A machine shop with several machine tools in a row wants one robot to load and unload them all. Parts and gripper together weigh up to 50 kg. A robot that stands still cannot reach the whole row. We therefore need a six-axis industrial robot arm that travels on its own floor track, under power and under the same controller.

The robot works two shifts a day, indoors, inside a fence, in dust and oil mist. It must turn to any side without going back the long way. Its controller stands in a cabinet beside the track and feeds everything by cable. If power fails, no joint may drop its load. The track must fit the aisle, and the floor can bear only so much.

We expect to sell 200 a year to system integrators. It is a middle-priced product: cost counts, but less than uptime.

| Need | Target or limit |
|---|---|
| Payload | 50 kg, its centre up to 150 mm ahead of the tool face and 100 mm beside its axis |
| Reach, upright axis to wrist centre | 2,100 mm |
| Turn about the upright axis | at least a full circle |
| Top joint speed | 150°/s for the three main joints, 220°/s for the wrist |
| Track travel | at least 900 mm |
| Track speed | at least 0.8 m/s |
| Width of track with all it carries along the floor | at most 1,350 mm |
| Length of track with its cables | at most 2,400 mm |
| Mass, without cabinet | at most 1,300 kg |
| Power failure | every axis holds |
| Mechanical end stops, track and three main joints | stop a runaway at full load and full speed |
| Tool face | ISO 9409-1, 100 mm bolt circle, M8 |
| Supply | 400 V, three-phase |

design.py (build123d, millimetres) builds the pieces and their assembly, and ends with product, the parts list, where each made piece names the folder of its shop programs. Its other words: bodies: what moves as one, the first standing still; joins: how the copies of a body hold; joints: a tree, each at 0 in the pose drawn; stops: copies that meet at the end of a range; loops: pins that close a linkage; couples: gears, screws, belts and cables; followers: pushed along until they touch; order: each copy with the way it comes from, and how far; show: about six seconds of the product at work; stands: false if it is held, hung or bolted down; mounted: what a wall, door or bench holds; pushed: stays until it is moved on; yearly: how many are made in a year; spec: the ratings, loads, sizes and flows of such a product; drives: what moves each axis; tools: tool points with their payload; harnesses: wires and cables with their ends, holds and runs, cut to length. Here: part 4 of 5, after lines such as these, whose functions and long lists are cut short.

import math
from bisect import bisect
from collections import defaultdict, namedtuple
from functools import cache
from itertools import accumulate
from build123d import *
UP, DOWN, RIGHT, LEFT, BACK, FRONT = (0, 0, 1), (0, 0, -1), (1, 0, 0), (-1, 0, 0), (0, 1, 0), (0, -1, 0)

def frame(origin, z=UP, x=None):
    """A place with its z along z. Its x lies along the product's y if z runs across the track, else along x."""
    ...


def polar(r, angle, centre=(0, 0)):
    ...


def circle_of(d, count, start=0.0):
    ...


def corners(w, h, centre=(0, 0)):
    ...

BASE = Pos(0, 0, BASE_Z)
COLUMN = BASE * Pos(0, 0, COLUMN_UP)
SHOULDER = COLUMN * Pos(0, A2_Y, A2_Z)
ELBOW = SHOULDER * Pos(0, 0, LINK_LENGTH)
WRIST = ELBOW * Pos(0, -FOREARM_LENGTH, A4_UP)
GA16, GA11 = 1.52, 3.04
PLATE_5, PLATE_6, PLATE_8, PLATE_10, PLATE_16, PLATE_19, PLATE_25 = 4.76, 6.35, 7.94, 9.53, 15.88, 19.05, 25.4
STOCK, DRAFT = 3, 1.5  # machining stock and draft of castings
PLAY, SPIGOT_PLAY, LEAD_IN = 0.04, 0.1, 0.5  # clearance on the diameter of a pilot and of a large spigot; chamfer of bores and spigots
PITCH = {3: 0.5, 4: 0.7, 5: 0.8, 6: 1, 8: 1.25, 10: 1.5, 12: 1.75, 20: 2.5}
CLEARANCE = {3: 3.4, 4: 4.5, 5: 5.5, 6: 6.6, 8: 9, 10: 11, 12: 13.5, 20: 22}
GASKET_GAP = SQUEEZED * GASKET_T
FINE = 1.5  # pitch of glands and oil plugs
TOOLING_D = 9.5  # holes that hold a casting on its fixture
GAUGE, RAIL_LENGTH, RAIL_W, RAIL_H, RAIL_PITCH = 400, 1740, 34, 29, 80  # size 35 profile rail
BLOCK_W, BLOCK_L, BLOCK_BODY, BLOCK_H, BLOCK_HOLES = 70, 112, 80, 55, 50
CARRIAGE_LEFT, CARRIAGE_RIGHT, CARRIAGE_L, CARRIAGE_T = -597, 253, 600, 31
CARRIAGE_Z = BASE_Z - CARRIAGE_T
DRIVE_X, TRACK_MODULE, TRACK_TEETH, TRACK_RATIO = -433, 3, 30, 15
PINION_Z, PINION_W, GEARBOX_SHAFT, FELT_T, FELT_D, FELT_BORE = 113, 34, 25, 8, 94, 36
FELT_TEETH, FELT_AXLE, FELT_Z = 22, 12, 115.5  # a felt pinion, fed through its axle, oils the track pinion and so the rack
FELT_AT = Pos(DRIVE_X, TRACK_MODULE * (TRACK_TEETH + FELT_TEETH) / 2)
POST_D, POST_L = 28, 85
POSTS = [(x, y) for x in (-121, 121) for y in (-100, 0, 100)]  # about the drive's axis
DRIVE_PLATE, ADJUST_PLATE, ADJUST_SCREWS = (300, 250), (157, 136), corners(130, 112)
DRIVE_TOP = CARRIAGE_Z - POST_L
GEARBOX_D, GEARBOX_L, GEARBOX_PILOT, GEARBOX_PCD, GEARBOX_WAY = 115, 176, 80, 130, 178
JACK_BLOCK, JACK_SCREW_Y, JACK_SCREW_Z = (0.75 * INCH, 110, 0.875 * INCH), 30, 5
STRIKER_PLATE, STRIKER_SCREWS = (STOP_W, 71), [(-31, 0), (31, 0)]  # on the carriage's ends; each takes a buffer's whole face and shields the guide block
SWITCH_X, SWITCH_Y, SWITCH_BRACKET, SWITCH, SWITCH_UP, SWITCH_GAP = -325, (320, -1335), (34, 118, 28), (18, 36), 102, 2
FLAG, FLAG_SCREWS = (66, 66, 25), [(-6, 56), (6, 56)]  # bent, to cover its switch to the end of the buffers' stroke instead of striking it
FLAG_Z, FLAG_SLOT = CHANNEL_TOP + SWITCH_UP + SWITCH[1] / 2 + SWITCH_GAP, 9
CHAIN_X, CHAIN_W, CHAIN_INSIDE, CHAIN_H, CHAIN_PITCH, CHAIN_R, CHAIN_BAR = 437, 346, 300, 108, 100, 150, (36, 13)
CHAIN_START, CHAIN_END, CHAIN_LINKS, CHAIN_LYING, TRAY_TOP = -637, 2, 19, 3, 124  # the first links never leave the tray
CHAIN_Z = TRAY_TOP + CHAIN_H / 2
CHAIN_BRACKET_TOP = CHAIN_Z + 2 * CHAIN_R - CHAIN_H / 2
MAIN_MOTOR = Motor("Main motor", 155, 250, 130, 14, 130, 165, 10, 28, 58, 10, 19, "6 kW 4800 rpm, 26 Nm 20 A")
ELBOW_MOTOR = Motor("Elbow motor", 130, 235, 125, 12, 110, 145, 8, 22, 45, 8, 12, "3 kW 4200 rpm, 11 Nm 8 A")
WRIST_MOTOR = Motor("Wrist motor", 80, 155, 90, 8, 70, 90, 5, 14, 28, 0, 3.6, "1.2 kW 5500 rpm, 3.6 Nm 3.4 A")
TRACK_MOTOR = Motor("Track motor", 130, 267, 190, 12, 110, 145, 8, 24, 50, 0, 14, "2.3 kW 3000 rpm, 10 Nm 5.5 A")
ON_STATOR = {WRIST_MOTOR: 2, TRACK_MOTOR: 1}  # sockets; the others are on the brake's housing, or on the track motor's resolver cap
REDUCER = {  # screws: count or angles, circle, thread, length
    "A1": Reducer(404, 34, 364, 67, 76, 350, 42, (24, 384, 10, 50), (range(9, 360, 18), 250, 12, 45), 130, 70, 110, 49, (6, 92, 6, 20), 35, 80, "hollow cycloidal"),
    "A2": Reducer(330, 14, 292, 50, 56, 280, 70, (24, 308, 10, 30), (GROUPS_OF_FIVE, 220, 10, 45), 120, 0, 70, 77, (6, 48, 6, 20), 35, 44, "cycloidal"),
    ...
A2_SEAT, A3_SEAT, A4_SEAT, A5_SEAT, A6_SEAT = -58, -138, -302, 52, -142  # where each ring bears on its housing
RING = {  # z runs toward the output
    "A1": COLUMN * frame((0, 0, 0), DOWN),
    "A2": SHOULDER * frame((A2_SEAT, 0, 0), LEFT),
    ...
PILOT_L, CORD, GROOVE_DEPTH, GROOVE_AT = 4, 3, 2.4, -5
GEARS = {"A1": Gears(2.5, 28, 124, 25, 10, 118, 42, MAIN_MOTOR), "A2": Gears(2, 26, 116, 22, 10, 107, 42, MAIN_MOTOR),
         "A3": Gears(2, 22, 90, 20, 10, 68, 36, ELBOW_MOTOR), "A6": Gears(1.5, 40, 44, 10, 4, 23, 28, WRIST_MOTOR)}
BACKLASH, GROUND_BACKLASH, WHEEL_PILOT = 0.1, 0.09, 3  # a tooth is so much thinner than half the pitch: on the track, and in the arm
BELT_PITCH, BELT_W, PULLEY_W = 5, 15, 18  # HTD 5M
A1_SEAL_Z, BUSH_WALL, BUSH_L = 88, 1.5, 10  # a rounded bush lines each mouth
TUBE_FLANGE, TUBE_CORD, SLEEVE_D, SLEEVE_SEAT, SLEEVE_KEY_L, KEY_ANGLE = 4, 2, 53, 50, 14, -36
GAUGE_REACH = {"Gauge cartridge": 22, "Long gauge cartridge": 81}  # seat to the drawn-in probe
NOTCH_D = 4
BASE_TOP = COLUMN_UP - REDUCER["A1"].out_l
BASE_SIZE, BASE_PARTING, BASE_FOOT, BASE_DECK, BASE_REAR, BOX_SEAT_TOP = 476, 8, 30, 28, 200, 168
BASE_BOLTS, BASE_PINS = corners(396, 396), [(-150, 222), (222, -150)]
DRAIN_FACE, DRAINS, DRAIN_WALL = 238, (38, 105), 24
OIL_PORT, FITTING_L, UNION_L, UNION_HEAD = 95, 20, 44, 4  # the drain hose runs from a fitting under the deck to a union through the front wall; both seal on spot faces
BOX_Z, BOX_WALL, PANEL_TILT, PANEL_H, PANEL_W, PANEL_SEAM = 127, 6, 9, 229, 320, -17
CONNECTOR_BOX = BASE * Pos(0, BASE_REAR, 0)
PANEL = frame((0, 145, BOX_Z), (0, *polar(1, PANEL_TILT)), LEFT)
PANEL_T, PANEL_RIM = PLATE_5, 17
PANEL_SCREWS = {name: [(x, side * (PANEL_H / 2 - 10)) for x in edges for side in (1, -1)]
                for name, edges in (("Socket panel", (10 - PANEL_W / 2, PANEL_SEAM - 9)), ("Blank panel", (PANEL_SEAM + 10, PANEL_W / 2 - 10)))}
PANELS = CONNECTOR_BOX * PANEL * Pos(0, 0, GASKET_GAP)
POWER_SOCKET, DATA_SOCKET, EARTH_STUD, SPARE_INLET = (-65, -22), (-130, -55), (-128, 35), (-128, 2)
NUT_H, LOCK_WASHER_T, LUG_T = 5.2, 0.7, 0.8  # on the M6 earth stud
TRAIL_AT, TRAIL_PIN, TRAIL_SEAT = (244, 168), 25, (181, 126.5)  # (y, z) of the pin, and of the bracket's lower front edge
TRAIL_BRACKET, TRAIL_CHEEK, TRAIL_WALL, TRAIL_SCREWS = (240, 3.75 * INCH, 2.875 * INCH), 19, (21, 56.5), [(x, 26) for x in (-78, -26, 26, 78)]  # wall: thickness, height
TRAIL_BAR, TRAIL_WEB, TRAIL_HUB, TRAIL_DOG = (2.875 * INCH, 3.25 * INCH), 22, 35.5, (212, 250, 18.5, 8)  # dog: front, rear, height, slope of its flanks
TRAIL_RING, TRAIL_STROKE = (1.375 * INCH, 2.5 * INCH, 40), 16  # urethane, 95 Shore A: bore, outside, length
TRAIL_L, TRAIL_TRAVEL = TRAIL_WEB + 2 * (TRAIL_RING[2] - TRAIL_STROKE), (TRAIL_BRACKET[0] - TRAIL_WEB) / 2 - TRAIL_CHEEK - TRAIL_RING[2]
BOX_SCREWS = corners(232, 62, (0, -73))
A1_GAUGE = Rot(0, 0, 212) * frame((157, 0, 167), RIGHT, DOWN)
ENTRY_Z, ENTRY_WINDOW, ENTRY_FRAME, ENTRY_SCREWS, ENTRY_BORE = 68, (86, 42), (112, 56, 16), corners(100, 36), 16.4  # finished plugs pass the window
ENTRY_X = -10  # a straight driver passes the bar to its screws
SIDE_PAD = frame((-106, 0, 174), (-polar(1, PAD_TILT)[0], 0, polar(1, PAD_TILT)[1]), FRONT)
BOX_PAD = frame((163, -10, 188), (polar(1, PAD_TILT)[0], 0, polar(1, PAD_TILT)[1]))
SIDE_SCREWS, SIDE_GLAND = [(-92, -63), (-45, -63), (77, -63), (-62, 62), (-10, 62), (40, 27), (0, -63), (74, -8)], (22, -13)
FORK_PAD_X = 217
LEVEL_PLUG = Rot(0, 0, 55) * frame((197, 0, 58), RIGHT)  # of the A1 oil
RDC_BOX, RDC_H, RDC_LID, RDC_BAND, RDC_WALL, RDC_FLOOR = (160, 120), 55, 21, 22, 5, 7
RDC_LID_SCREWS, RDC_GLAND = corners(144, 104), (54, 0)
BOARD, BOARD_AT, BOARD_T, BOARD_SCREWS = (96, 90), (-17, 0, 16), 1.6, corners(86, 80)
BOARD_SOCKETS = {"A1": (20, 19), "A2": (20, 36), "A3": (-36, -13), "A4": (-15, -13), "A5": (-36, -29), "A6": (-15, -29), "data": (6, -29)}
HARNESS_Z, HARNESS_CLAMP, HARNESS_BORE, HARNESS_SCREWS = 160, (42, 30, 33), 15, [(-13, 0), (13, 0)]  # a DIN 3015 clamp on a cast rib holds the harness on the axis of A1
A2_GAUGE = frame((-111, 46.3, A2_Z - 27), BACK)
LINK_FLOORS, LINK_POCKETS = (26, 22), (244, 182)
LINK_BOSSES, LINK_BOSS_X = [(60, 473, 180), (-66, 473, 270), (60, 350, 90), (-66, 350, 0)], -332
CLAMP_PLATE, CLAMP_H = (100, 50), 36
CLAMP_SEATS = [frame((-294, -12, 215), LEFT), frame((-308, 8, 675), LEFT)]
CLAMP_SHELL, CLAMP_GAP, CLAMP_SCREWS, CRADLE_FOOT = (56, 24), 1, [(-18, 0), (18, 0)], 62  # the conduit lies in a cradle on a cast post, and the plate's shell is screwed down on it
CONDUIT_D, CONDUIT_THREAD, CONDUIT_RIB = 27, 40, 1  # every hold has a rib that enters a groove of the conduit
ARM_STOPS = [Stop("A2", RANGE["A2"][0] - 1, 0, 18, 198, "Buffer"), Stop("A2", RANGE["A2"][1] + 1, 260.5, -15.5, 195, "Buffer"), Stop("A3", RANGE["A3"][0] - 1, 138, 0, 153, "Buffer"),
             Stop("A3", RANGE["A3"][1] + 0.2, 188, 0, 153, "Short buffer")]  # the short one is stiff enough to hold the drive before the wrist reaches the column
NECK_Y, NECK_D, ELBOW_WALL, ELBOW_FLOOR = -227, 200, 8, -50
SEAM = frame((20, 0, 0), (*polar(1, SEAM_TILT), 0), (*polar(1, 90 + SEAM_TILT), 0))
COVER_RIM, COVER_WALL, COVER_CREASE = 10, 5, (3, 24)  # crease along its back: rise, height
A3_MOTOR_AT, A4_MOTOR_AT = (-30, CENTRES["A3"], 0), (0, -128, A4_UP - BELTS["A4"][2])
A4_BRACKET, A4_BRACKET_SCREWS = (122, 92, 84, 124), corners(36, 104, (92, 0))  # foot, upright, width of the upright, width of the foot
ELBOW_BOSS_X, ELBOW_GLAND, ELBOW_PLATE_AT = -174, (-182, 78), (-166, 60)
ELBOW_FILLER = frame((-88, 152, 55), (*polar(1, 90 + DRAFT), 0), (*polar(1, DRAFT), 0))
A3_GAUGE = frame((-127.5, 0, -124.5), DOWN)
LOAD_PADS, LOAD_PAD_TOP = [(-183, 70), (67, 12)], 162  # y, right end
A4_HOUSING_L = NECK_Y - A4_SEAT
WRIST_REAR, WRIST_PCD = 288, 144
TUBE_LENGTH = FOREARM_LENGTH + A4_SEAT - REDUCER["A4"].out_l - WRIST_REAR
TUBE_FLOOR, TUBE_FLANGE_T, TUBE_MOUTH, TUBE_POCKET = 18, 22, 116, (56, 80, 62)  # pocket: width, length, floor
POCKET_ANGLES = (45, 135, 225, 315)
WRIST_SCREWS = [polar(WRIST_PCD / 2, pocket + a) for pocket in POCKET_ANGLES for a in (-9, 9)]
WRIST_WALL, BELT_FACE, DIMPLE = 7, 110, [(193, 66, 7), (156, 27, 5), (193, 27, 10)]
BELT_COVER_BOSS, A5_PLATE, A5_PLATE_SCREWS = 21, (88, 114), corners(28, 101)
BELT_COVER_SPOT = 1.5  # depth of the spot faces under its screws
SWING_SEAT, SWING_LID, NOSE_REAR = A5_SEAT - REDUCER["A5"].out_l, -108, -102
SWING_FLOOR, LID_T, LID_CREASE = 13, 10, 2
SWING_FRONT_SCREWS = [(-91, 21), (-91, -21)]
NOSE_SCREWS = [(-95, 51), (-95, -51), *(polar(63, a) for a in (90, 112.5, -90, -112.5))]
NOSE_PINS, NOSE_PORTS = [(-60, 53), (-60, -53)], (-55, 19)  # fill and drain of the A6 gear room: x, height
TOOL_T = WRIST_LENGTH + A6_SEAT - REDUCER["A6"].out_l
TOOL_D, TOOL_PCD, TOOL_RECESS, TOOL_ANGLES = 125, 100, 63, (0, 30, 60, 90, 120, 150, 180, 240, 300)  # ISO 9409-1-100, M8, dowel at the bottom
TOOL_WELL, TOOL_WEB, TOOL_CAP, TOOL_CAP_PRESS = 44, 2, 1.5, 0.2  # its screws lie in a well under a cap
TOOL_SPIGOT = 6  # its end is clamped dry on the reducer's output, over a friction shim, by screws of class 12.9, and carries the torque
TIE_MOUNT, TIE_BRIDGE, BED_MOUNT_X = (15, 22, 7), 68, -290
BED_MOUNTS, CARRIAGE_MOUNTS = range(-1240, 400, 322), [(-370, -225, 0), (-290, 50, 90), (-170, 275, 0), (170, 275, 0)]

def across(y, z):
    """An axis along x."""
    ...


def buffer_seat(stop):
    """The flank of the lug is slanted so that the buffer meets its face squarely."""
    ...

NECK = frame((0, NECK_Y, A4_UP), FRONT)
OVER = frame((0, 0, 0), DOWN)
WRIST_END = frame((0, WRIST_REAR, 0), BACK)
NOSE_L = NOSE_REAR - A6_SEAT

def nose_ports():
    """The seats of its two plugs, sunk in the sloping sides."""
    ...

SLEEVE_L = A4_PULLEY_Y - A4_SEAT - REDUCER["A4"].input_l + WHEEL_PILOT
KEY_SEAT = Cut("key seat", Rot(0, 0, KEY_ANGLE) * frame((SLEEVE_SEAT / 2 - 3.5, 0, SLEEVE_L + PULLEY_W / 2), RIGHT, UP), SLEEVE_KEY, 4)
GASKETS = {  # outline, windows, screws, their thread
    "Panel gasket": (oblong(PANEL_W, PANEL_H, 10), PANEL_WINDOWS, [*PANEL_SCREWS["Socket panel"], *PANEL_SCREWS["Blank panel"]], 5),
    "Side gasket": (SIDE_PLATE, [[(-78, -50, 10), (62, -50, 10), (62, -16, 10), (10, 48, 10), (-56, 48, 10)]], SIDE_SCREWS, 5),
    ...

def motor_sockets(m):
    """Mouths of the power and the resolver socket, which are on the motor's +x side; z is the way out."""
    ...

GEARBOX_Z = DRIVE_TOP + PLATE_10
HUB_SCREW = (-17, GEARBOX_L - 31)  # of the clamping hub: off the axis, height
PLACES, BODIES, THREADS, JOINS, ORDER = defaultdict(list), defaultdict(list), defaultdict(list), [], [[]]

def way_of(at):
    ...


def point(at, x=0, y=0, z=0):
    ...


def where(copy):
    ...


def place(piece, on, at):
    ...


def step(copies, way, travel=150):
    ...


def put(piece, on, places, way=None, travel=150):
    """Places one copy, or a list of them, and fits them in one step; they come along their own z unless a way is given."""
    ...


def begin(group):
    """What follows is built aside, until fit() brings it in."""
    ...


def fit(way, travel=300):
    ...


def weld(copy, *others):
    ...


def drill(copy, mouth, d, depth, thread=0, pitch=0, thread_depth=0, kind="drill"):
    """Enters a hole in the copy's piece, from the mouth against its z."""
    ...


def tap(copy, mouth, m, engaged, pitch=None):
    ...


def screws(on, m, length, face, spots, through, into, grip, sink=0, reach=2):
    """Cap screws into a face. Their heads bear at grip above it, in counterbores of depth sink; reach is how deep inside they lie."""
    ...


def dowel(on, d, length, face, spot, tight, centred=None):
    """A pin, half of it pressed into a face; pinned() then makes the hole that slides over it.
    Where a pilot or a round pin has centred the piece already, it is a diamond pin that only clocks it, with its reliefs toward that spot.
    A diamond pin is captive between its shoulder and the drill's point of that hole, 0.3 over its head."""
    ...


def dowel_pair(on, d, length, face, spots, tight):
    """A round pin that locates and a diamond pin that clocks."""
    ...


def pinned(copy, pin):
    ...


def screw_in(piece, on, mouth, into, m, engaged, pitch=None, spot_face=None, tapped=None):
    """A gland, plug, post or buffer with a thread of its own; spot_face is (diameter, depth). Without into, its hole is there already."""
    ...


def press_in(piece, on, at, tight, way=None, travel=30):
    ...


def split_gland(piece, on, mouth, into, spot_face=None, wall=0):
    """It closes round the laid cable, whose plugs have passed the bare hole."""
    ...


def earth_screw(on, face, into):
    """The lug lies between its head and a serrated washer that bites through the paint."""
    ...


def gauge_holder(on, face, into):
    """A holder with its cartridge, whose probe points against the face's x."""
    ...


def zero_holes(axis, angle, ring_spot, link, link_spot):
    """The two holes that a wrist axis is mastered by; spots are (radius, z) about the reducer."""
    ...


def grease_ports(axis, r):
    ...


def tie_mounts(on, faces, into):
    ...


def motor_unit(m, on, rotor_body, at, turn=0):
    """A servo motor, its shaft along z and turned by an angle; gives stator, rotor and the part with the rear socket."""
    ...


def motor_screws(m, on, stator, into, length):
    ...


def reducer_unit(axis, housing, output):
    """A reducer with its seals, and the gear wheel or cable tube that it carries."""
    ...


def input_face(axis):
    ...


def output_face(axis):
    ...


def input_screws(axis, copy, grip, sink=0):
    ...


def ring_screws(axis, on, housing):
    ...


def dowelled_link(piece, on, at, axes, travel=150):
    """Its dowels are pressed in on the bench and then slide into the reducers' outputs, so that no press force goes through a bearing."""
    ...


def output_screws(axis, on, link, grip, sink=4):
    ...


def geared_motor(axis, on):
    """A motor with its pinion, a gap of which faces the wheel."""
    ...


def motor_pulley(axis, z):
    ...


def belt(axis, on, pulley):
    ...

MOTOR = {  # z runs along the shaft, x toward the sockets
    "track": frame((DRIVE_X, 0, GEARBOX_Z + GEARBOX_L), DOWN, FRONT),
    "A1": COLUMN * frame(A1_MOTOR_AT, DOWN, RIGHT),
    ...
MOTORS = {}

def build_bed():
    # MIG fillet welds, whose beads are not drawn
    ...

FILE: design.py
def build_carriage():
    begin("carriage")
    plate = put("Carriage plate", "carriage", Pos(0, 0, CARRIAGE_Z))
    for side in (1, -1):
        drill(plate, BASE * Pos(side * 150, 0), TOOLING_D, CARRIAGE_T + 1)
    begin("drive plate")
    deck = Pos(DRIVE_X, 0, DRIVE_TOP)
    drive_plate = put("Drive plate", "carriage", deck * Pos(0, 0, -PLATE_16))
    begin("gearbox")
    at = Pos(DRIVE_X, 0, GEARBOX_Z)
    gearbox, output = place("Gearbox", "carriage", at), place("Gearbox output", "track pinion", at)
    hub = place("Gearbox input", "track rotor", at)
    step([gearbox, output, hub], UP)
    adjusting = put("Adjusting plate", "carriage", deck, DOWN)
    screws("carriage", 8, 20, at * OVER, circle_of(GEARBOX_PCD, 4, 45), [adjusting], gearbox, PLATE_10)
    put("Track pinion", "track pinion", Pos(DRIVE_X, 0, PINION_Z), DOWN)
    put("Felt ring", "track pinion", Pos(DRIVE_X, 0, PINION_Z - FELT_T), DOWN)
    put("End washer", "track pinion", Pos(DRIVE_X, 0, PINION_Z - FELT_T - 3), DOWN)
    screws("track pinion", 10, 30, Pos(DRIVE_X, 0, PINION_Z + 1) * OVER, [(0, 0)], [], output, FELT_T + 4)
    fit(UP)
    screws("carriage", 8, 25, deck, ADJUST_SCREWS, [], drive_plate, PLATE_10)
    face = deck * Pos(-ADJUST_PLATE[0] / 2 - 3 - JACK_BLOCK[0] / 2, 0)
    block = put("Jack block", "carriage", face)
    screws("carriage", 6, 25, face, [(0, -46), (0, 0), (0, 46)], [block], drive_plate, JACK_BLOCK[2] - 7, 7)
    # the jack screws push the pinion into mesh
    face, spots = face * frame((-JACK_BLOCK[0] / 2, 0, JACK_SCREW_Z + 1), LEFT), [(-JACK_SCREW_Y, 0), (JACK_SCREW_Y, 0)]
    for side in (1, -1):  # room for a spanner's jaws under the lock nuts
        drill(drive_plate, Pos(face.position.X - NUT_H / 2, side * JACK_SCREW_Y, DRIVE_TOP), 22, PLATE_16 + 1)
    put("Lock nut", "carriage", [face * Pos(*spot) for spot in spots], travel=20)
    screws("carriage", 6, 30, face, spots, [], block, 27 - JACK_BLOCK[0])
    put("Felt pinion", "felt pinion", FELT_AT * Pos(0, 0, FELT_Z) * Rot(0, 0, -90), BACK)
    screw_in("Felt axle", "carriage", FELT_AT * Pos(0, 0, DRIVE_TOP - PLATE_16) * OVER, None, 10, 9)
    ORDER[-1][-1]["travel"] = 50
    screw_in("Oil cup", "carriage", FELT_AT * Pos(0, 0, DRIVE_TOP), drive_plate, 10, 6, tapped=PLATE_16)
    posts = put("Post", "carriage", [deck * Pos(*spot) for spot in POSTS])
    for post in posts:
        screws("carriage", 10, 25, where(post) * OVER, [(0, 0)], [drive_plate], post, PLATE_16 - 10, 10)
    fit(DOWN)
    for post in posts:
        screws("carriage", 10, 40, where(post) * Pos(0, 0, POST_L), [(0, 0)], [plate], post, CARRIAGE_T - 11, 11)
    for end in (1, -1):
        put("Switch flag", "carriage", frame((SWITCH_X, end * (CARRIAGE_L / 2 + GA11), FLAG_Z), UP, (0, -end, 0)), (0, end, 0))
        screws("carriage", 4, 12, frame((SWITCH_X, end * CARRIAGE_L / 2, FLAG_Z), (0, end, 0), (-end, 0, 0)), FLAG_SCREWS, [], plate, GA11)
    fit(UP)
    for k, at in enumerate(PLACES["Guide block"]):
        screws("carriage", 8, 30, at * Pos(0, 0, BLOCK_H), corners(BLOCK_HOLES, BLOCK_HOLES), [plate], f"Guide block-{k + 1}", CARRIAGE_T - 11, 11)
    begin("track motor")
    MOTORS["track"] = stator, rotor, _ = motor_unit(TRACK_MOTOR, "carriage", "track rotor", MOTOR["track"], -90)
    fit(UP)
    motor_screws(TRACK_MOTOR, "carriage", stator, gearbox, 25)
    screws("track rotor", 6, 20, where(hub) * frame((HUB_SCREW[0], 1, HUB_SCREW[1]), FRONT), [(0, 0)], [hub], hub, 8, 18, 50)
    JOINS.append([hub, rotor, "clamp"])
    mouth = where(hub) * frame((HUB_SCREW[0], -TRACK_MOTOR.size / 2, HUB_SCREW[1]), FRONT)  # the key reaches the hub's screw here
    screw_in("Screw plug M12", "carriage", mouth, gearbox, 12, 8, FINE)
    drill(gearbox, mouth, 10.4, 46)
    begin("chain bracket")
    bracket = put("Chain bracket", "carriage", frame((CARRIAGE_RIGHT, CHAIN_END + 40, CHAIN_BRACKET_TOP), DOWN))
    weld(put("Chain gusset", "carriage", frame((CARRIAGE_RIGHT + PLATE_8, CHAIN_END - 8, CHAIN_BRACKET_TOP - PLATE_8), FRONT)), bracket)
    fit(RIGHT)
    screws("carriage", 8, 25, frame((CARRIAGE_RIGHT, CHAIN_END + 52, CARRIAGE_Z + CARRIAGE_T / 2), RIGHT), [(-36, 0), (0, 0), (36, 0)], [bracket], plate, PLATE_8)
    tie_mounts("carriage", [BASE * Pos(x, y) * Rot(0, 0, turn) for x, y, turn in CARRIAGE_MOUNTS], plate)


def trailing_stop(base):
    """The greased slider goes between the cheeks with its rings on, and the pin is pushed through all three."""
    (y, z), (length, depth, _) = TRAIL_SEAT, TRAIL_BRACKET
    bracket, axis = put("Stop bracket", "carriage", BASE, BACK), BASE * across(*TRAIL_AT)
    screws("carriage", 12, 25, BASE * frame((0, y, z), BACK, LEFT), TRAIL_SCREWS, [bracket], base, TRAIL_WALL[0] - 12.5, 12.5, depth)
    begin("trailing stop")
    slider = put("Trailing stop", "trailing stop", BASE)
    drill(slider, axis * Pos(0, 0, TRAIL_L / 2), TRAIL_PIN, TRAIL_L + 1, kind="ream")
    for end in (axis, axis * OVER):
        press_in("Stop ring", "trailing stop", end * Pos(0, 0, (TRAIL_WEB + TRAIL_RING[2]) / 2), slider)
        drill(bracket, end * Pos(0, 0, length / 2), TRAIL_PIN, TRAIL_CHEEK + 1, kind="ream")
    fit(BACK, 120)
    put("Stop pin", "carriage", axis, travel=length + 20)
    for side in (1, -1):
        seat = BASE * frame((side * (length - TRAIL_CHEEK) / 2, *TRAIL_AT), BACK)
        tap(bracket, seat * Pos(0, 0, y + depth - TRAIL_AT[0]), 8, 21)
        put("Stop screw", "carriage", seat * Pos(0, 0, (TRAIL_PIN - SPIGOT_PLAY) / 2 + 16), travel=30)


def build_column():
    column = put("Column", "column", COLUMN)
    press_in("A1 tube seal", "column", COLUMN * Pos(0, 0, A1_SEAL_Z), column, DOWN, 150)
    begin("A1 reducer")
    reducer_unit("A1", "column", "carriage")
    fit(DOWN)
    a1 = REDUCER["A1"]
    count, pcd, m, length = a1.ring_screws
    spots = circle_of(pcd, count, 90 - 5 * 180 / count)
    stop = put("A1 stop", "column", RING["A1"] * Pos(0, 0, a1.flange_t) * Rot(0, 0, 90))
    screws("column", m, length + 15, RING["A1"], spots[:6], [stop, "A1 reducer ring-1"], column, a1.flange_t + PLATE_16)
    screws("column", m, length, RING["A1"], spots[6:], ["A1 reducer ring-1"], column, a1.flange_t)
    base = dowelled_link("Base", "carriage", BASE, ["A1"], 300)
    output_screws("A1", "carriage", base, BASE_DECK)
    gauge_holder("carriage", BASE * A1_GAUGE, base)
    trailing_stop(base)
    for side in (1, -1):
        drill(base, BASE * Pos(side * 228, 0, 26), TOOLING_D, 20)
        drill(base, BASE * Pos(*polar(side * OIL_PORT, 45), BASE_TOP + STOCK), TOOLING_D, BASE_DECK + 7)
    for spot in corners(400, 240):
        drill(column, COLUMN * Pos(*spot, 32), TOOLING_D, 30)
    drill("A1 reducer carrier-1", BASE * frame((0, -OIL_PORT, BASE_TOP), DOWN), 8, 20)  # its drain port
    drill(base, BASE * Pos(0, -OIL_PORT, BASE_TOP), 10, BASE_DECK)
    boss, spare = (BASE * frame((0, -DRAIN_FACE, z), FRONT) for z in DRAINS)
    drain = boss * Pos(0, 0, -STOCK)
    union = screw_in("Drain union", "carriage", drain, base, 20, 12, FINE, (32, STOCK), DRAIN_WALL)
    ORDER[-1][-1]["travel"] = UNION_L + 10
    screw_in("Screw plug M12", "carriage", drain * Pos(0, 0, UNION_HEAD), union, 12, 8, FINE)
    screw_in("Screw plug M16", "carriage", spare, base, 16, 8, FINE, tapped=DRAIN_WALL)  # it only keeps dirt out of a dry fixture hole
    for mouth in (boss, spare):
        drill(base, mouth, TOOLING_D, 30)
    screw_in("Hose fitting", "carriage", BASE * frame((0, -OIL_PORT, BASE_TOP - BASE_DECK), DOWN), base, 16, 8, FINE, (24, 2))
    box = put("Connector box", "carriage", CONNECTOR_BOX, BACK)
    screws("carriage", 6, 20, CONNECTOR_BOX * frame((0, 0, 0), BACK), BOX_SCREWS, [box], base, BOX_WALL + 2, reach=180)
    drill(box, FRAME_EARTH, CLEARANCE[6], BOX_WALL + 3)  # the harness's earth goes through the box's wall into the base itself
    tap(base, FRAME_EARTH * Pos(0, 0, -BOX_WALL - 2), 6, 11)
    put("Earth lock washer", "carriage", FRAME_EARTH, travel=20)
    put("Earth stud", "carriage", FRAME_EARTH * Pos(0, 0, LOCK_WASHER_T + LUG_T), travel=25)
    put("Panel gasket", "carriage", CONNECTOR_BOX * PANEL)
    put("Side gasket", "column", COLUMN * SIDE_PAD, travel=40)

    for side in (1, -1):
        for y in (-75, 75):
            tap(column, COLUMN * frame((side * FORK_PAD_X, y, 32), (side, 0, 0)), 12, 18)
    begin("A2 reducer")
    reducer_unit("A2", "column", "link arm")
    fit(LEFT)
    ring_screws("A2", "column", column)
    mouth, reach = COLUMN * A2_GAUGE, GAUGE_REACH["Long gauge cartridge"]
    screw_in("Long gauge cartridge", "column", mouth, column, 8, 10)
    ORDER[-1][-1]["travel"] = reach + 5
    drill(column, mouth, 6.5, 52)
    drill("A2 reducer carrier-1", mouth * Pos(0, 0, -reach), NOTCH_D, 2)
    for axis in ("A2", "A1"):
        motor_screws(MAIN_MOTOR, "column", geared_motor(axis, "column"), column, 30)
    for mouth, depth in ((frame((-74, 205, 112), LEFT), 3), (frame((94, -215, 400), RIGHT), 8), (frame((118, -200, 225), RIGHT), 8)):
        screw_in("Screw plug M16", "column", COLUMN * mouth, column, 16, 8, FINE, (24, depth))
        drill(column, COLUMN * mouth, 10, 48)
    screw_in("Screw plug M16", "column", COLUMN * LEVEL_PLUG, column, 16, 8, FINE, (28, 8))
    drill(column, COLUMN * LEVEL_PLUG, 10, 24)
    face = COLUMN * BOX_PAD
    box = put("Resolver box", "column", face * Pos(0, 0, RDC_H) * OVER, way_of(face))
    screws("column", 5, 16, face, [(-66, 22), (-66, -22), (50, 42), (50, -42)], [box], column, RDC_FLOOR - 1, 1)
    screw_in("Screw plug M12", "column", face * frame((1 - RDC_BOX[0] / 2, -32, 38), LEFT), box, 12, 8, FINE, (19, 2))
    face = face * Pos(BOARD_AT)
    put("Resolver board", "column", face)
    screws("column", 3, 8, face, BOARD_SCREWS, [], box, BOARD_T)


def build_link_arm():
    arm = dowelled_link("Link arm", "link arm", SHOULDER, ["A2", "A3"])
    output_screws("A2", "link arm", arm, LINK_FLOORS[0])
    for y, z, _ in LINK_BOSSES:
        tap(arm, SHOULDER * frame((LINK_BOSS_X, y, z), LEFT), 8, 10)
    for y in (14, -42):  # spare fixing points
        screw_in("Screw plug M12", "link arm", SHOULDER * frame((-299, y, 170), LEFT), arm, 12, 8, FINE, (19, 5))
    for stop in ARM_STOPS:
        screw_in(stop.buffer, "link arm", SHOULDER * buffer_seat(stop), arm, 8, 10)
    for seat in CLAMP_SEATS:
        cradle = put("Conduit cradle", "link arm", SHOULDER * seat, travel=100)
        screws("link arm", 5, 14, SHOULDER * seat * Pos(0, 0, -CRADLE_FOOT), [(0, 0)], [cradle], arm, 6, 10, 70)
        drill(arm, SHOULDER * seat * Pos(0, 0, STOCK - CRADLE_FOOT), 26, STOCK, kind="flat")

def build_elbow():
    begin("elbow")
    housing = put("Elbow housing", "elbow", ELBOW)
    begin("A3 reducer")
    reducer_unit("A3", "elbow", "link arm")
    fit(LEFT)
    ring_screws("A3", "elbow", housing)
    face = ELBOW * NECK
    a4_housing = put("A4 housing", "elbow", face)
    screws("elbow", 8, 25, face, circle_of(170, 8), [a4_housing], housing, 12, A4_HOUSING_L - 12)
    begin("A4 reducer")
    reducer_unit("A4", "elbow", "forearm")
    sleeve = put("A4 sleeve", "A4 input", input_face("A4") * Pos(0, 0, -WHEEL_PILOT))
    input_screws("A4", sleeve, 6)
    press_in("Sleeve key", "A4 input", where(sleeve) * KEY_SEAT.at, sleeve)
    fit(FRONT)
    ring_screws("A4", "elbow", a4_housing)
    for mouth in grease_ports("A4", 96):  # the reducer's own plugs lie behind these
        screw_in("Screw plug M12", "elbow", mouth, a4_housing, 12, 8, FINE, (19, 4))
        drill(a4_housing, mouth, 10, 24)
    pulley = place("A4 pulley", "A4 input", where(sleeve) * Pos(0, 0, SLEEVE_L) * Rot(0, 0, KEY_ANGLE))  # it comes in from the open side
    ORDER[-1].append({"put": [pulley], "path": [(0, 26, 0), (150, 0, 0)]})
    for angle, r in ((0, SLEEVE_SEAT / 2 + 2.5), (-2 * KEY_ANGLE, (SLEEVE_SEAT - PLAY) / 2)):  # one bears on the key, one on the sleeve
        seat = where(pulley) * Rot(0, 0, angle) * frame((0, 0, PULLEY_W / 2), RIGHT)
        drill(pulley, seat * Pos(0, 0, SLEEVE_SEAT / 2 + 14), 4.2, 18, 5, PITCH[5], 15)
        put("Drive screw", "A4 input", seat * Pos(0, 0, r + 8), travel=20)
    begin("A4 motor")
    MOTORS["A4"] = motor_unit(WRIST_MOTOR, "elbow", "A4 rotor", MOTOR["A4"])
    face = ELBOW * frame((ELBOW_FLOOR, A4_MOTOR_AT[1] - PLATE_5, A4_MOTOR_AT[2]), RIGHT)
    motor_screws(WRIST_MOTOR, "elbow", MOTORS["A4"][0], put("A4 motor bracket", "elbow", face, FRONT), 14)
    motor_pulley("A4", PLATE_5 + 3)
    fit(RIGHT)
    belt("A4", "elbow", pulley)
    screws("elbow", 6, 16, face, A4_BRACKET_SCREWS, [], housing, PLATE_5)
    motor_screws(ELBOW_MOTOR, "elbow", geared_motor("A3", "elbow"), housing, 25)
    screw_in("Tie post 70", "elbow", ELBOW_POST, housing, 5, 6, spot_face=(12, STOCK))
    close("Entry plate", "Entry gasket", "elbow", ELBOW * frame((ELBOW_BOSS_X, *ELBOW_PLATE_AT), LEFT), housing, 12, PLATE_5)
    mouth = ELBOW * frame(ELBOW_FILLER.position, BACK) * Pos(0, 0, -STOCK)
    screw_in("Screw plug M16", "elbow", mouth, housing, 16, 8, FINE, (24, STOCK))
    drill(housing, mouth, 10, 69)
    for y, right in LOAD_PADS:
        for x in (-52, right - 18):
            tap(housing, ELBOW * Pos(x, y, LOAD_PAD_TOP + 1), 8, 12)
    gauge_holder("elbow", ELBOW * A3_GAUGE, housing)
    drill("Link arm-1", where("Gauge cartridge-2") * Pos(0, 0, -GAUGE_REACH["Gauge cartridge"]), NOTCH_D, 2)
    fit(RIGHT)
    output_screws("A3", "link arm", "Link arm-1", LINK_FLOORS[1])


def build_wrist():
    tube = dowelled_link("Forearm", "forearm", output_face("A4"), ["A4"])
    output_screws("A4", "forearm", tube, TUBE_FLOOR, 0)
    zero_holes("A4", 90, (REDUCER["A4"].body_d / 2, 25), tube, (89, 54))
    pin = dowel("forearm", 8, 20, where(tube) * Pos(0, 0, TUBE_LENGTH), (WRIST_PCD / 2, 0), tube, (0, 0))
    begin("wrist")
    wrist = put("Wrist body", "forearm", WRIST)
    pinned(wrist, pin)
    begin("A5 reducer")
    reducer_unit("A5", "forearm", "swing")
    fit(LEFT)
    ring_screws("A5", "forearm", wrist)
    pulley = put("A5 pulley", "A5 input", input_face("A5") * Pos(0, 0, -WHEEL_PILOT))
    input_screws("A5", pulley, PULLEY_W - WHEEL_PILOT - 5, 5)
    begin("A5 motor")
    MOTORS["A5"] = motor_unit(WRIST_MOTOR, "forearm", "A5 rotor", MOTOR["A5"])
    motor_screws(WRIST_MOTOR, "forearm", MOTORS["A5"][0], put("A5 motor plate", "forearm", MOTOR["A5"]), 14)
    motor_pulley("A5", A5_SEAT + REDUCER["A5"].input_l - WHEEL_PILOT - BELT_FACE)
    fit(RIGHT)
    belt("A5", "forearm", pulley)
    screws("forearm", 4, 12, MOTOR["A5"], A5_PLATE_SCREWS, [], wrist, PLATE_5)
    screw_in("Tie post 40", "forearm", WRIST_POST, wrist, 5, 6)
    for mouth in grease_ports("A5", 87):  # the reducer's own plugs lie behind these
        screw_in("Screw plug M12", "forearm", mouth, wrist, 12, 8, FINE, (22, 8))
    swing = dowelled_link("Swing housing", "swing", WRIST, ["A5"])
    output_screws("A5", "swing", swing, SWING_FLOOR)
    zero_holes("A5", -90, (REDUCER["A5"].flange_d / 2, 7), swing, (91, 34))
    face = WRIST * frame((0, NOSE_REAR, 0), FRONT)
    pins = dowel_pair("swing", 5, 12, face, NOSE_PINS, swing)
    begin("nose")
    nose = put("Nose", "swing", face)
    for pin in pins:
        pinned(nose, pin)
    motor_screws(WRIST_MOTOR, "swing", geared_motor("A6", "swing"), nose, 16)
    fit(FRONT)
    screws("swing", 6, 40, face, NOSE_SCREWS, [nose], swing, 29, NOSE_L - 29)
    for mouth in nose_ports():
        screw_in("Screw plug M12", "swing", face * mouth, nose, 12, 8, FINE, (19, 3))
        drill(nose, face * mouth, 6, 38)
    begin("A6 reducer")
    reducer_unit("A6", "swing", "flange")
    fit(FRONT)
    ring_screws("A6", "swing", nose)
    a6, face = REDUCER["A6"], output_face("A6")
    shim = put("Flange shim", "flange", face * Pos(0, 0, -TOOL_SPIGOT), travel=20)
    flange = dowelled_link("Tool flange", "flange", face, ["A6"])
    angles, pcd, m, length = a6.out_screws
    screws("flange", m, length, face * Pos(0, 0, -TOOL_SPIGOT), [polar(pcd / 2, a) for a in angles], [flange, shim], "A6 reducer carrier-1", TOOL_SPIGOT + TOOL_WEB, reach=12)
    press_in("Flange cap", "flange", face * Pos(0, 0, TOOL_WEB + m), flange)
    zero_holes("A6", 180, (a6.flange_d / 2, 5), flange, (a6.body_d / 2, a6.out_l + 4))
    face = where(flange) * Pos(0, 0, TOOL_T)
    for angle in TOOL_ANGLES:
        tap(flange, face * Pos(*polar(TOOL_PCD / 2, angle)), 8, 9)
    drill(flange, face * Pos(0, -TOOL_PCD / 2), 8, 10, kind="ream")
    split_gland("Wrist gland", "forearm", WRIST_GLAND, wrist, wall=28)
    fit(FRONT)
    for k, pocket in enumerate(POCKET_ANGLES):  # each pair is laid into its pocket from the side
        pair = screws("forearm", 8, 35, WRIST * WRIST_END, WRIST_SCREWS[2 * k:2 * k + 2], [tube], wrist, TUBE_FLANGE_T)
        ORDER[-1][-1] = {"put": pair, "path": [(0, 38, 0), point(frame((0, 0, 0), BACK), *polar(60, pocket))]}


def panel_screws(panel):
    screws("carriage", 5, 12, CONNECTOR_BOX * PANEL, PANEL_SCREWS[panel], [f"{panel}-1"], "Connector box-1", PANEL_T + GASKET_GAP)


def socket_panel():
    begin("socket panel")
    panel = put("Socket panel", "carriage", PANELS)
    face = PANELS * Pos(0, 0, PANEL_T)
    for name, spot, m, holes, flange, height in (("Power", POWER_SOCKET, 4, corners(32, 103), 4, 28), ("Data", DATA_SOCKET, 3, [(0, 15), (0, -15)], 3, 24)):  # EN 175301-801, sizes 16B and 3A
        socket = put(f"{name} socket", "carriage", face * Pos(*spot))
        screws("carriage", m, 2 * m + 2, where(socket), holes, [socket], panel, flange)
        put(f"{name} plug", "carriage", where(socket) * Pos(0, 0, height))  # a lever latches it; plug and socket count as one unit
    screw_in("Screw plug M16", "carriage", face * Pos(*SPARE_INLET), panel, 16, 8, FINE)
    tap(panel, face * Pos(*EARTH_STUD), 6, PANEL_T)
    put("Earth stud", "carriage", face * Pos(*EARTH_STUD), travel=25)
    put("Earth lock washer", "carriage", EARTH_FACE, travel=20)
    for at in (EARTH_SEAT * Pos(0, 0, -NUT_H), EARTH_SEAT * Pos(0, 0, LUG_T)):  # the lug lies between the nuts
        put("Earth nut", "carriage", at, travel=20)
    fit(way_of(face))
    panel_screws("Socket panel")


def close(piece, gasket, on, face, housing, length, grip, sink=0, **way):
    """A cover, screwed down on its gasket."""
    _, _, spots, m = GASKETS[gasket]
    put(gasket, on, face, **way)
    cover = put(piece, on, face * Pos(0, 0, GASKET_GAP), **way)
    screws(on, m, length, face, spots, [cover], housing, grip + GASKET_GAP, sink)
    return cover


def close_covers():
    """With the harness laid, the split fittings are closed round it and the covers go on."""
    entry = place("Entry frame", "carriage", BASE_ENTRY)
    ORDER[-1].append({"put": [entry], "path": [(0, 12, 0), (-50, 0, 0), (0, 170, 0)]})  # past the bar
    screws("carriage", 5, 14, BASE_ENTRY, ENTRY_SCREWS, [entry], "Connector box-1", 7, ENTRY_FRAME[2] - 7, 160)
    socket_panel()
    put("Blank panel", "carriage", PANELS)
    panel_screws("Blank panel")
    for mouth in MOTOR_GLANDS.values():
        split_gland("Motor gland", "column", mouth, "Column-1")
    split_gland("Box gland", "column", COLUMN * BOX_PAD * Pos(*RDC_GLAND, RDC_FLOOR - 1), "Resolver box-1", (36, 1))
    for mouth in RESOLVER_GLANDS.values():
        split_gland("Lead gland", "column", mouth, "Resolver box-1", (29, 2))
    middle, height = COLUMN * frame((0, 0, HARNESS_Z), LEFT), HARNESS_CLAMP[2]
    for shell in (middle * OVER, middle):  # through the side window; the first is slipped behind the harness
        put("Harness clamp", "column", shell, LEFT)
    screws("column", 6, 45, middle * Pos(0, 0, -height / 2), HARNESS_SCREWS, [], "Column-1", height, reach=100)
    face = COLUMN * SIDE_PAD
    begin("side plate")  # its two parts slide into the holder's groove
    put("Outlet holder", "column", face * Pos(*SIDE_GLAND, GASKET_GAP) * Rot(0, 0, 45))
    plates = {side: put(piece, "column", face * Pos(0, 0, GASKET_GAP), way_of(face * frame((0, 0, 0), (-side, side, 0), UP)), 60) for side, piece in ((1, "Side plate"), (-1, "Side plate corner"))}
    fit(way_of(face), 40)
    for side, plate in plates.items():
        screws("column", 5, 12, face, [(u, v) for u, v in SIDE_SCREWS if side * (v - SIDE_GLAND[1] - u + SIDE_GLAND[0]) > 0], [plate], "Column-1", PLATE_5 + GASKET_GAP)
    for k, seat in enumerate(CLAMP_SEATS, 1):  # the conduit is laid in its cradles through the open windows
        face = SHOULDER * seat
        clamp, plate = put("Conduit clamp", "link arm", face, travel=80), put("Clamp plate", "link arm", face, travel=40)
        screws("link arm", 5, 50, face * Pos(0, 0, -CLAMP_H - CLAMP_GAP / 2), CLAMP_SCREWS, [plate, clamp], f"Conduit cradle-{k}", PLATE_5 + CLAMP_H + CLAMP_GAP / 2)
        screws("link arm", 5, 12, face, [(-41, 0), (41, 0)], [plate], "Link arm-1", PLATE_5)
    screw_in("Conduit gland", "elbow", ELBOW * frame((ELBOW_BOSS_X - GASKET_GAP - PLATE_5, *ELBOW_GLAND), LEFT), "Entry plate-1", CONDUIT_THREAD, 5, FINE)
    close("Resolver lid", "Resolver gasket", "column", COLUMN * BOX_PAD * Pos(0, 0, RDC_H), "Resolver box-1", 25, RDC_LID - 4.5, 4.5)
    close("Elbow cover", "Elbow gasket", "elbow", ELBOW * SEAM, "Elbow housing-1", 16, COVER_RIM - 2, 115, way=RIGHT, travel=260)
    close("Belt cover", "Belt gasket", "forearm", WRIST * frame((BELT_FACE, 0, 0), RIGHT), "Wrist body-1", 30, BELT_COVER_BOSS - BELT_COVER_SPOT, BELT_COVER_SPOT)
    face = WRIST * frame((SWING_LID, 0, 0), LEFT)
    cover = close("Swing cover", "Swing gasket", "swing", face, "Swing housing-1", 12, LID_T - 4.5, 4.5 + LID_CREASE)
    screws("swing", 3, 10, face, SWING_FRONT_SCREWS, [cover], "Swing housing-1", LID_T - 4.5 + GASKET_GAP, 4.5 + LID_CREASE)


def chain_headings(travel):
    """Each link's angle from +y, with the carriage so far forward: the pins lie on two straights and a half circle."""
    def pins(bend):
        def spot(s):
            if s < 0 or s > math.pi * CHAIN_R:
                return (bend + s, 0) if s < 0 else (bend - s + math.pi * CHAIN_R, 2 * CHAIN_R)
            return bend + CHAIN_R * math.sin(s / CHAIN_R), CHAIN_R * (1 - math.cos(s / CHAIN_R))
        s, out = CHAIN_START - bend, [(CHAIN_START, 0)]
        for _ in range(CHAIN_LINKS):
            for _ in range(8):
                s += CHAIN_PITCH - math.dist(spot(s), out[-1])
            out.append(spot(s))
        return out
    bend = 380 - travel / 2
    for _ in range(8):
        bend += (CHAIN_END - travel - pins(bend)[-1][0]) / 2
    spots = pins(bend)
    return [math.degrees(math.atan2(abs(b[1] - a[1]), b[0] - a[0])) for a, b in zip(spots, spots[1:])]


CHAIN_BODIES = ["bed"] * CHAIN_LYING + [f"chain link {k + 1}" for k in range(CHAIN_LYING, CHAIN_LINKS - 2)] + ["carriage"] * 2
CHAIN_PINS = list(accumulate(chain_headings(0), lambda pin, heading: polar(CHAIN_PITCH, heading, pin), initial=(CHAIN_START, CHAIN_Z)))


def build_chain():
    pieces = ["Chain fixed end", *["Chain link"] * (CHAIN_LINKS - 2), "Chain moving end"]
    links = [place(piece, on, Pos(CHAIN_X, *pin) * Rot(heading, 0, 0)) for piece, on, pin, heading in zip(pieces, CHAIN_BODIES, CHAIN_PINS, chain_headings(0))]
    ORDER[-1].extend({"put": [link], "in_place": "opened"} for link in links)  # each snaps over the pins of the last
    spots = [(-110, 0), (0, 0), (110, 0)]
    screws("bed", 6, 16, frame((CHAIN_X + 15, CHAIN_START + CHAIN_PITCH / 2, TRAY_TOP), DOWN), spots, ["Chain tray-1"], links[0], GA11)
    screws("carriage", 6, 20, frame((CHAIN_X, CHAIN_END + CHAIN_PITCH / 2, CHAIN_BRACKET_TOP), DOWN), spots, ["Chain bracket-1"], links[-1], PLATE_8)


def striker_plates():
    """They go on last, when the track motor's cables have been slid in under the connector box."""
    for x, y in corners(GAUGE, CARRIAGE_L):
        face = frame((x, y, CARRIAGE_Z + CARRIAGE_T / 2), (0, y, 0))
        screws("carriage", 6, 16, face, STRIKER_SCREWS, [put("Striker plate", "carriage", face, travel=12)], "Carriage plate-1", PLATE_10 - 6.2, 6.2)


# what holds the harness
BASE_ENTRY = CONNECTOR_BOX * frame((ENTRY_X, BOX_WALL + 2, ENTRY_Z), BACK)
FRAME_EARTH = CONNECTOR_BOX * frame((114, BOX_WALL + 2, 80), BACK, LEFT)
BASE_EARTHS = [BASE * frame((side * 136.6, 182, 100), (side * polar(1, DRAFT)[0], 0, polar(1, DRAFT)[1]), FRONT) for side in (1, -1)]
CARRIAGE_EARTH = BASE * Pos(-185, 249)
EARTH_FACE = PANELS * Pos(*EARTH_STUD) * OVER
EARTH_SEAT = EARTH_FACE * Pos(0, 0, LOCK_WASHER_T + NUT_H)
MOTOR_GLANDS = {"A1": COLUMN * BOX_PAD * Pos(52, 85), "A2": COLUMN * BOX_PAD * Pos(9, 85)}
RESOLVER_GLANDS = {axis: COLUMN * BOX_PAD * frame((1 - RDC_BOX[0] / 2, v, 38), LEFT) for axis, v in (("A1", 1), ("A2", 32))}
ELBOW_POST = ELBOW * frame((ELBOW_FLOOR, -45, 80), RIGHT)
WRIST_GLAND = WRIST * WRIST_END * Pos(-37, 0, PILOT_L) * Rot(0, 0, 30)
WRIST_POST = WRIST * frame((BELT_FACE, 95, -9), RIGHT)

build_bed()
build_carriage()
BASE_DOWELS = dowel_pair("carriage", 8, 40, BASE, BASE_PINS, "Carriage plate-1")
begin("base and column")
build_column()
fit(UP)
for base_dowel in BASE_DOWELS:
    pinned("Base-1", base_dowel)
screws("carriage", 20, 45, BASE, BASE_BOLTS, ["Base-1"], "Carriage plate-1", BASE_FOOT - 11, 12)
screw_in("Tie post 40", "carriage", frame((CARRIAGE_RIGHT, CHAIN_END + 60, CHAIN_BRACKET_TOP - 24), LEFT), "Chain bracket-1", 5, 6)
for earth_face, earthed in zip((*BASE_EARTHS, CARRIAGE_EARTH), ("Base-1", "Base-1", "Carriage plate-1")):
    earth_screw("carriage", earth_face, earthed)
build_link_arm()
build_elbow()
build_wrist()
close_covers()
build_chain()
striker_plates()


# ================================================================ wiring but for its conduits
# The cabinet, which is left out, holds seven drives, the 24 V supply and the two-channel stop circuit; a stop takes the torque off all drives and drops the brakes.
#   400 V, three phases from each drive: at rated torque A1 12 A, A2 19 A, A3 8 A, A4 to A6 3.4 A, by three screened motor cables and the power socket; track 5.5 A, by its own cable
#   24 V brakes, an output each:         A1 and A2 1.1 A, A3 and track 0.8 A, A4 to A6 0.5 A; in the wrist their plugs are apart from the phases'
#   24 V logic, 0.5 A, fused on the resolver board: by the data cable and the data socket, with the RS-485 pair
#   resolvers and winding sensors:       A1 to A6 by screened cables to J1 to J6 of the resolver board, which earths the screens; the track's by its own cable to its drive
#   overtravel switches, 24 V:           by their leads to the cabinet's safety inputs
SUPPLY = {"A1": (4, 12, 1.1), "A2": (4, 19, 1.1), "A3": (1.5, 8, 0.8), "A4": (0.75, 3.4, 0.5), "A5": (0.75, 3.4, 0.5), "A6": (0.75, 3.4, 0.5)}  # mm2, phase and brake amps
TRACK_SUPPLY, IN_THE_CHAIN = (1.5, 5.5, 0.8), {"A2": 6, "A3": 2.5}  # the chain cable is not of PTFE, so two motors have thicker cores there
DATA_NETS = ["+24V", "GND", "DATA_A", "DATA_B"]
CORE_COLOURS = ["white", "brown", "green", "yellow", "grey", "pink", "blue", "red"]
RESOLVER_CABLE, WRIST_AXES = ("8x0.08 screened robot cable, twisted pairs", 4.2), ("A5", "A6")
# Through A1 (620 degrees a metre) and A5 (890) go only single wires and thin pairs, loose in a greased braid; 4 mm2 bears 650, 0.75 mm2 1200, a pair 900.
TORSION_PAIR = ("2x0.14 PTFE twisted pair, spiral-screened robot cable", 2)
BOX = COLUMN * BOX_PAD
ON_THE_BENCH = {"A5": {"after": "A5 motor pulley-1"}, "A6": {"after": "A6 pinion-1"}}  # the wrist's harness starts at these motors and is threaded toward the elbow


def resolver_nets(axis):
    return ["EXC_P", "EXC_N", *(f"{axis}_{signal}" for signal in ("SIN_P", "SIN_N", "COS_P", "COS_N", "TEMP")), "GND"]


def motor_nets(axis, mm2, amps, brake):
    """Net, size, colour and current of a motor's six leads."""
    return [*((f"{axis}_{phase}", mm2, colour, amps) for phase, colour in zip("UVW", ("brown", "black", "grey"))), ("PE", mm2, "green-yellow", 0),
            (f"{axis}_BRAKE", 0.34, "red", brake), (f"{axis}_BRAKE_0V", 0.34, "blue", brake)]


def signal_cable(kind, d, start, end, nets, first=0, drains=1):
    """A screen's drain wires go to the pins after the cores."""
    leads = [*zip(nets, CORE_COLOURS), *[("SCREEN", "screen")] * drains * ("screened" in kind)]
    return {"kind": kind, "d": d, "from": start, "to": end, "cores": [[net, str(first + k), str(k), colour, 0.1] for k, (net, colour) in enumerate(leads, 1)]}


def torsion_pairs(start, end, nets):
    """The same nets in pairs, whose screens go to the two pins after the cores."""
    whole = signal_cable(*TORSION_PAIR, start, end, nets)
    return [whole | {"cores": [*whole["cores"][2 * k:2 * k + 2], ["SCREEN", *[str(len(nets) + 1 + k % 2)] * 2, "screen", 0]]} for k in range(len(nets) // 2)]


def power_cable(kind, d, start, end, leads, first=0):
    return {"kind": kind, "d": d, "from": start, "to": end, "cores": [[net, str(first + k), str(k), f"{colour} {mm2} mm2", amps] for k, (net, mm2, colour, amps) in enumerate(leads, 1)]}


def motor_ends(axis, m, **more):
    stator, _, brake = MOTORS[axis]
    plugs = {WRIST_MOTOR: ("Mini-Fit 2x2", "Micro-Fit 2x6"), MAIN_MOTOR: ("M23 6", "M17 9")}.get(m, ("M17 6", "M17 9"))
    carriers = [stator] * ON_STATOR.get(m, 0) + [brake] * 2
    return {f"{axis} {use}": {"on": on, "by": plug, "at": point(MOTOR[axis] * mouth), "out": way_of(MOTOR[axis] * mouth), "row": way_of(MOTOR[axis] * Rot(90, 0, 0)),
                              "keyed": "axis number on its sleeve", **ON_THE_BENCH.get(axis, {}), **more}
            for use, plug, on, mouth in zip(("power", "resolver"), plugs, carriers, motor_sockets(m))}


def gripped(copy, z):
    return {"by": copy, "at": point(where(copy), z=z), "along": way_of(where(copy))}


def closed_round(copy, z):
    return gripped(copy, z) | {"after": copy}


def lug(screw, face, turn=0):
    """A ring terminal on its lock washer; the wire leaves along the face's x, turned by an angle."""
    return {"on": screw, "by": "ring M6", "at": point(face, z=LOCK_WASHER_T), "out": way_of(face * Rot(0, 0, turn) * Rot(0, 90, 0)), "row": way_of(face)}


def tied(copy, spot, along):
    """A cable tie on a post, bridge or mount; spot and along are in that piece's frame."""
    at = where(copy) * frame(spot, along)
    return {"tie": copy, "at": point(at), "along": way_of(at)}


def via(at, *spots):
    return [point(at, *spot) for spot in spots]


def panel_end(name, inside, spot, poles):
    drawn, on = (f"{name} socket-1", f"{name} plug-1")[::1 if inside else -1]
    at = where(drawn) * Pos(spot) * Rot(180 * inside, 0, 0)
    return {"on": on, "drawn": drawn, "by": f"heavy-duty {poles}", "at": point(at), "out": way_of(at), "amps": 40 if name == "Power" else 10, "mm2": 6 if name == "Power" else 2.5}


def motor_tie(axis):
    return {f"{axis} tie": tied(MOTORS[axis][0], (WRIST_MOTOR.size / 2 + 10, 0, -TIE_BRIDGE), UP) | ON_THE_BENCH.get(axis, {})}


def motor_tails(axis):
    return [[f"{axis} tie", length, f"{axis} {use}"] for use, length in (("power", 42), ("resolver", 39))]


def wrist_plugs(out, other):
    return {name: {"by": plug, "body": "elbow", "at": point(ELBOW, *spot), "out": out, "row": RIGHT, "mates": f"{other}.{name}", "keyed": "axis number on its sleeve"}
            for name, plug, spot in (("wrist power", "Mini-Fit 2x4", (92, -52, 88)), ("A5 signal", "Micro-Fit 2x6", (105, -52, 66)), ("A6 signal", "Micro-Fit 2x6", (105, -52, 48)))}


def motor_pin(lead):
    """A wrist motor's brake has the last two pins of its signal plug."""
    axis, pin = lead[:2]
    return f"{axis} resolver.{pin + 6}" if pin > 4 and axis in ("A4", *WRIST_AXES) else f"{axis} power.{pin}"


def inline_pin(lead):
    axis, pin = lead[:2]
    return f"{axis} signal.{pin + 6}" if pin > 4 else f"wrist power.{pin + 4 * WRIST_AXES.index(axis)}"


def wire(lead, start, end):
    net, mm2, colour, amps = lead[2:]
    return [net, start, end, f"{mm2} mm2 {colour} PTFE 600 V", amps]


ARM_LEADS = sorted(((axis, pin, *lead) for axis, supply in SUPPLY.items() for pin, lead in enumerate(motor_nets(axis, *supply), 1)), key=lambda lead: lead[1] > 4)
WRIST_LEADS = [lead for lead in ARM_LEADS if lead[0] in WRIST_AXES]
CONDUIT, SLEEVED = {"cover": "conduit 20"}, {"cover": "braid"}
ARM_HARNESS = {  # made and tested on the bench, and drawn in from the connector box with its plugs on
    "name": "Arm", "after": "@wrist",
    "ends": {"power": panel_end("Power", True, (0, 0, -8), 40), "data": panel_end("Data", True, (0, 0, -8), 8),
             "earth": {"on": "Earth stud-2", "by": "ring M6", "at": point(EARTH_SEAT), "out": way_of(EARTH_SEAT * Rot(0, 90, 0)), "row": way_of(EARTH_SEAT)},
             "frame": lug("Earth stud-1", FRAME_EARTH),
             **{name: end for axis in SUPPLY if axis not in WRIST_AXES for name, end in motor_ends(axis, GEARS[axis].motor if axis in GEARS else WRIST_MOTOR).items()},
             **wrist_plugs(FRONT, "Wrist"),
             **{f"board {name}": {"board": "Resolver board-1", "ref": f"J{k}", "keyed": "axis number on its sleeve"} for k, name in enumerate(BOARD_SOCKETS, 1)}},
    "holds": {"base": closed_round("Entry frame-1", 8), "column": closed_round("Harness clamp-2", 0) | {"along": UP}, "fork": {"at": point(COLUMN, 45, 12, 212), "along": RIGHT},
              "A1 gland": closed_round("Motor gland-1", 0), "A2 gland": closed_round("Motor gland-2", 0), "box": closed_round("Box gland-1", 8),
              "A1 inlet": closed_round("Lead gland-1", 10), "A2 inlet": closed_round("Lead gland-2", 10),
              "column outlet": gripped("Outlet holder-1", 15) | {"after": "@side plate"}, "elbow inlet": closed_round("Conduit gland-1", 10),
              **{name: {"by": f"Conduit clamp-{k}", "at": point(where(f"Conduit clamp-{k}"), z=-CLAMP_H), "along": UP, "after": f"Conduit clamp-{k}"} for k, name in enumerate(("lower clamp", "upper clamp"), 1)},
              "elbow": tied("Tie post 70-1", (0, 12, 22), RIGHT), "A3 fork": {"at": point(ELBOW, 45, 20, 80), "along": (0.3, 0, -1)},
              "wrist branch": {"at": point(ELBOW, -38, -122, 102), "along": (0.6, 0.8, 0)}, **motor_tie("A4")},
    "runs": [
        {"via": ["power", 195, "base"], **SLEEVED}, ["data", 240, "base"], ["power", 100, "earth"], ["power", 195, "frame"],
        {"via": ["base", 555, *via(BASE, (-12, 110, 56), (0, 25, 80), (0, 0, 170), (0, 0, 350)), "column", 76, "fork"], **SLEEVED},
        ["fork", 125, "A1 gland"], ["fork", 125, "A2 gland"], ["fork", 145, "box"],
        {"via": ["A1 gland", 265, *via(COLUMN, (192, 80, 272), (160, 135, 245), (108, 170, 252)), "A1 power"], "cover": "conduit 10"},
        {"via": ["A2 gland", 186, *via(COLUMN, (195, 20, 305), (212, 38, 368)), "A2 power"], "cover": "conduit 10"},
        *(["box", length, point(BOX, (RDC_GLAND[0] + BOARD_AT[0] + BOARD_SOCKETS[name][0]) / 2, BOARD_SOCKETS[name][1] / 2, 63), f"board {name}"]
          for name, length in (("A3", 145), ("A4", 130), ("A5", 150), ("A6", 130), ("data", 125))),
        {"via": ["column", 185, *via(COLUMN, (-30, -6, 203), (-70, -19, 160)), "column outlet"], **SLEEVED},
        {"via": ["column outlet", 545, *via(SHOULDER, (-220, 140, -155), (-305, 60, -100), (-302, 0, 0), (-245, -10, 125)), "lower clamp", 463, "upper clamp"], **CONDUIT},
        {"via": ["upper clamp", 605, *via(ELBOW, (-268, 2, -85), (-290, 0, 0)), "elbow inlet"], **CONDUIT},
        {"via": ["elbow inlet", 185, *via(ELBOW, (-120, -182, 80), (-68, -160, 86)), "wrist branch", 85, "elbow"], **SLEEVED},
        {"via": ["wrist branch", 170, *via(ELBOW, (5, -98, 104), (60, -100, 96)), "wrist power"], "cover": "ties"},
        ["wrist branch", 190, *via(ELBOW, (5, -98, 95), (70, -102, 74)), "A5 signal"], ["wrist branch", 198, *via(ELBOW, (5, -98, 88), (70, -102, 60)), "A6 signal"],
        ["elbow", 110, "A3 fork"], ["A3 fork", 90, "A3 power"], ["A3 fork", 125, "A3 resolver"],
        {"via": ["elbow", 270, *via(ELBOW, (15, 18, 92), (66, 16, 40), (58, -20, -5)), "A4 tie"], **SLEEVED},
        *motor_tails("A4"),
    ],
    "wires": [*(wire(lead, f"power.{k}", inline_pin(lead) if lead in WRIST_LEADS else motor_pin(lead)) for k, lead in enumerate(ARM_LEADS, 1)),
              *(["PE", f"power.{len(ARM_LEADS) + k}", f"{end}.1", "4 mm2 green-yellow"] for k, end in enumerate(("frame", "earth"), 1))],
    "cables": [*torsion_pairs("data", "board data", DATA_NETS),
               *(signal_cable(*RESOLVER_CABLE, f"board {axis}", f"{axis} resolver", resolver_nets(axis)) for axis in ("A3", "A4")),
               *(signal_cable(*RESOLVER_CABLE, f"{axis} signal", f"board {axis}", resolver_nets(axis), drains=k) for k, axis in enumerate(WRIST_AXES, 1))],
}
WRIST_HARNESS = {  # it unplugs under the elbow cover, to take the wrist off or to change the A4 belt
    "name": "Wrist", "after": "@wrist",
    "ends": {**wrist_plugs(BACK, "Arm"), **motor_ends("A5", WRIST_MOTOR), **motor_ends("A6", WRIST_MOTOR)},
    "holds": {"elbow": tied("Tie post 70-1", (0, -10, 55), RIGHT), "wrist": closed_round("Wrist gland-1", 8), "fork": {"at": point(WRIST, -15, 160, 0), "along": RIGHT},
              "belt case": tied("Tie post 40-2", (0, 9, 34), RIGHT), **motor_tie("A5"), **motor_tie("A6")},
    "runs": [["wrist power", 140, point(ELBOW, 48, -2, 74), "elbow"], ["A5 signal", 155, point(ELBOW, 55, 0, 64), "elbow"], ["A6 signal", 158, point(ELBOW, 55, 0, 54), "elbow"],
             {"via": ["elbow", 735, *via(ELBOW, (0, -134, 52), (0, -345, 50)), *via(WRIST, (-15, 500, -25)), "wrist"], **SLEEVED},
             {"via": ["wrist", 170, *via(WRIST, (-54, 240, 0), (-54, 190, 0)), "fork"], **SLEEVED}, ["fork", 58, "A5 tie"],
             {"via": ["fork", 190, *via(WRIST, (45, 148, 0), (105, 138, 0)), "belt case"], **SLEEVED},
             {"via": ["belt case", 275, *via(WRIST, (153, 35, 0), (138, 0, 0), (0, 0, 0)), "A6 tie"], **SLEEVED}, *motor_tails("A5"), *motor_tails("A6")],
    "wires": [wire(lead, inline_pin(lead), motor_pin(lead)) for lead in WRIST_LEADS],
    "cables": [signal_cable(*RESOLVER_CABLE, "A5 signal", "A5 resolver", resolver_nets("A5")), *torsion_pairs("A6 signal", "A6 resolver", resolver_nets("A6"))],
}

def resolver_lead(axis, inside, outside, *spots):
    """The resolver cable of a motor on the column: it leaves the box by a gland of its own."""
    ends, holds = ARM_HARNESS["ends"], ARM_HARNESS["holds"]
    x, y = BOARD_SOCKETS[axis]
    return {"name": f"{axis} resolver", "after": "@wrist", "ends": {"board": ends.pop(f"board {axis}"), "motor": ends.pop(f"{axis} resolver")}, "holds": {"gland": holds.pop(f"{axis} inlet")},
            "runs": [["board", inside, point(BOX, x - 35, y, 60), "gland", outside, *via(COLUMN, *spots), "motor"]],
            "cables": [signal_cable("8x0.14 screened robot cable, twisted pairs", 6, "board", "motor", resolver_nets(axis))]}


def chain_cable(axes, cores, d, earth=False):
    """One of the arm's three motor cables; the thickest asks an inner radius of 120, and the chain gives 142. Their screens end on the plug's two earth pins."""
    leads = [(k, net, IN_THE_CHAIN.get(axis, mm2) if pin <= 4 else mm2, colour, amps) for k, (axis, pin, net, mm2, colour, amps) in enumerate(ARM_LEADS, 1) if axis in axes]
    leads += [(len(ARM_LEADS) + 1, "PE", 4, "green-yellow", 0)] * earth + [(len(ARM_LEADS) + (1 if earth else 2), "PE", 1.5, "screen", 0)]
    return {"kind": f"{cores} screened chain cable 600 V", "d": d, "from": "cabinet", "to": "power", "cores": [[net, str(k), str(k), f"{colour} {mm2} mm2", amps] for k, net, mm2, colour, amps in leads]}
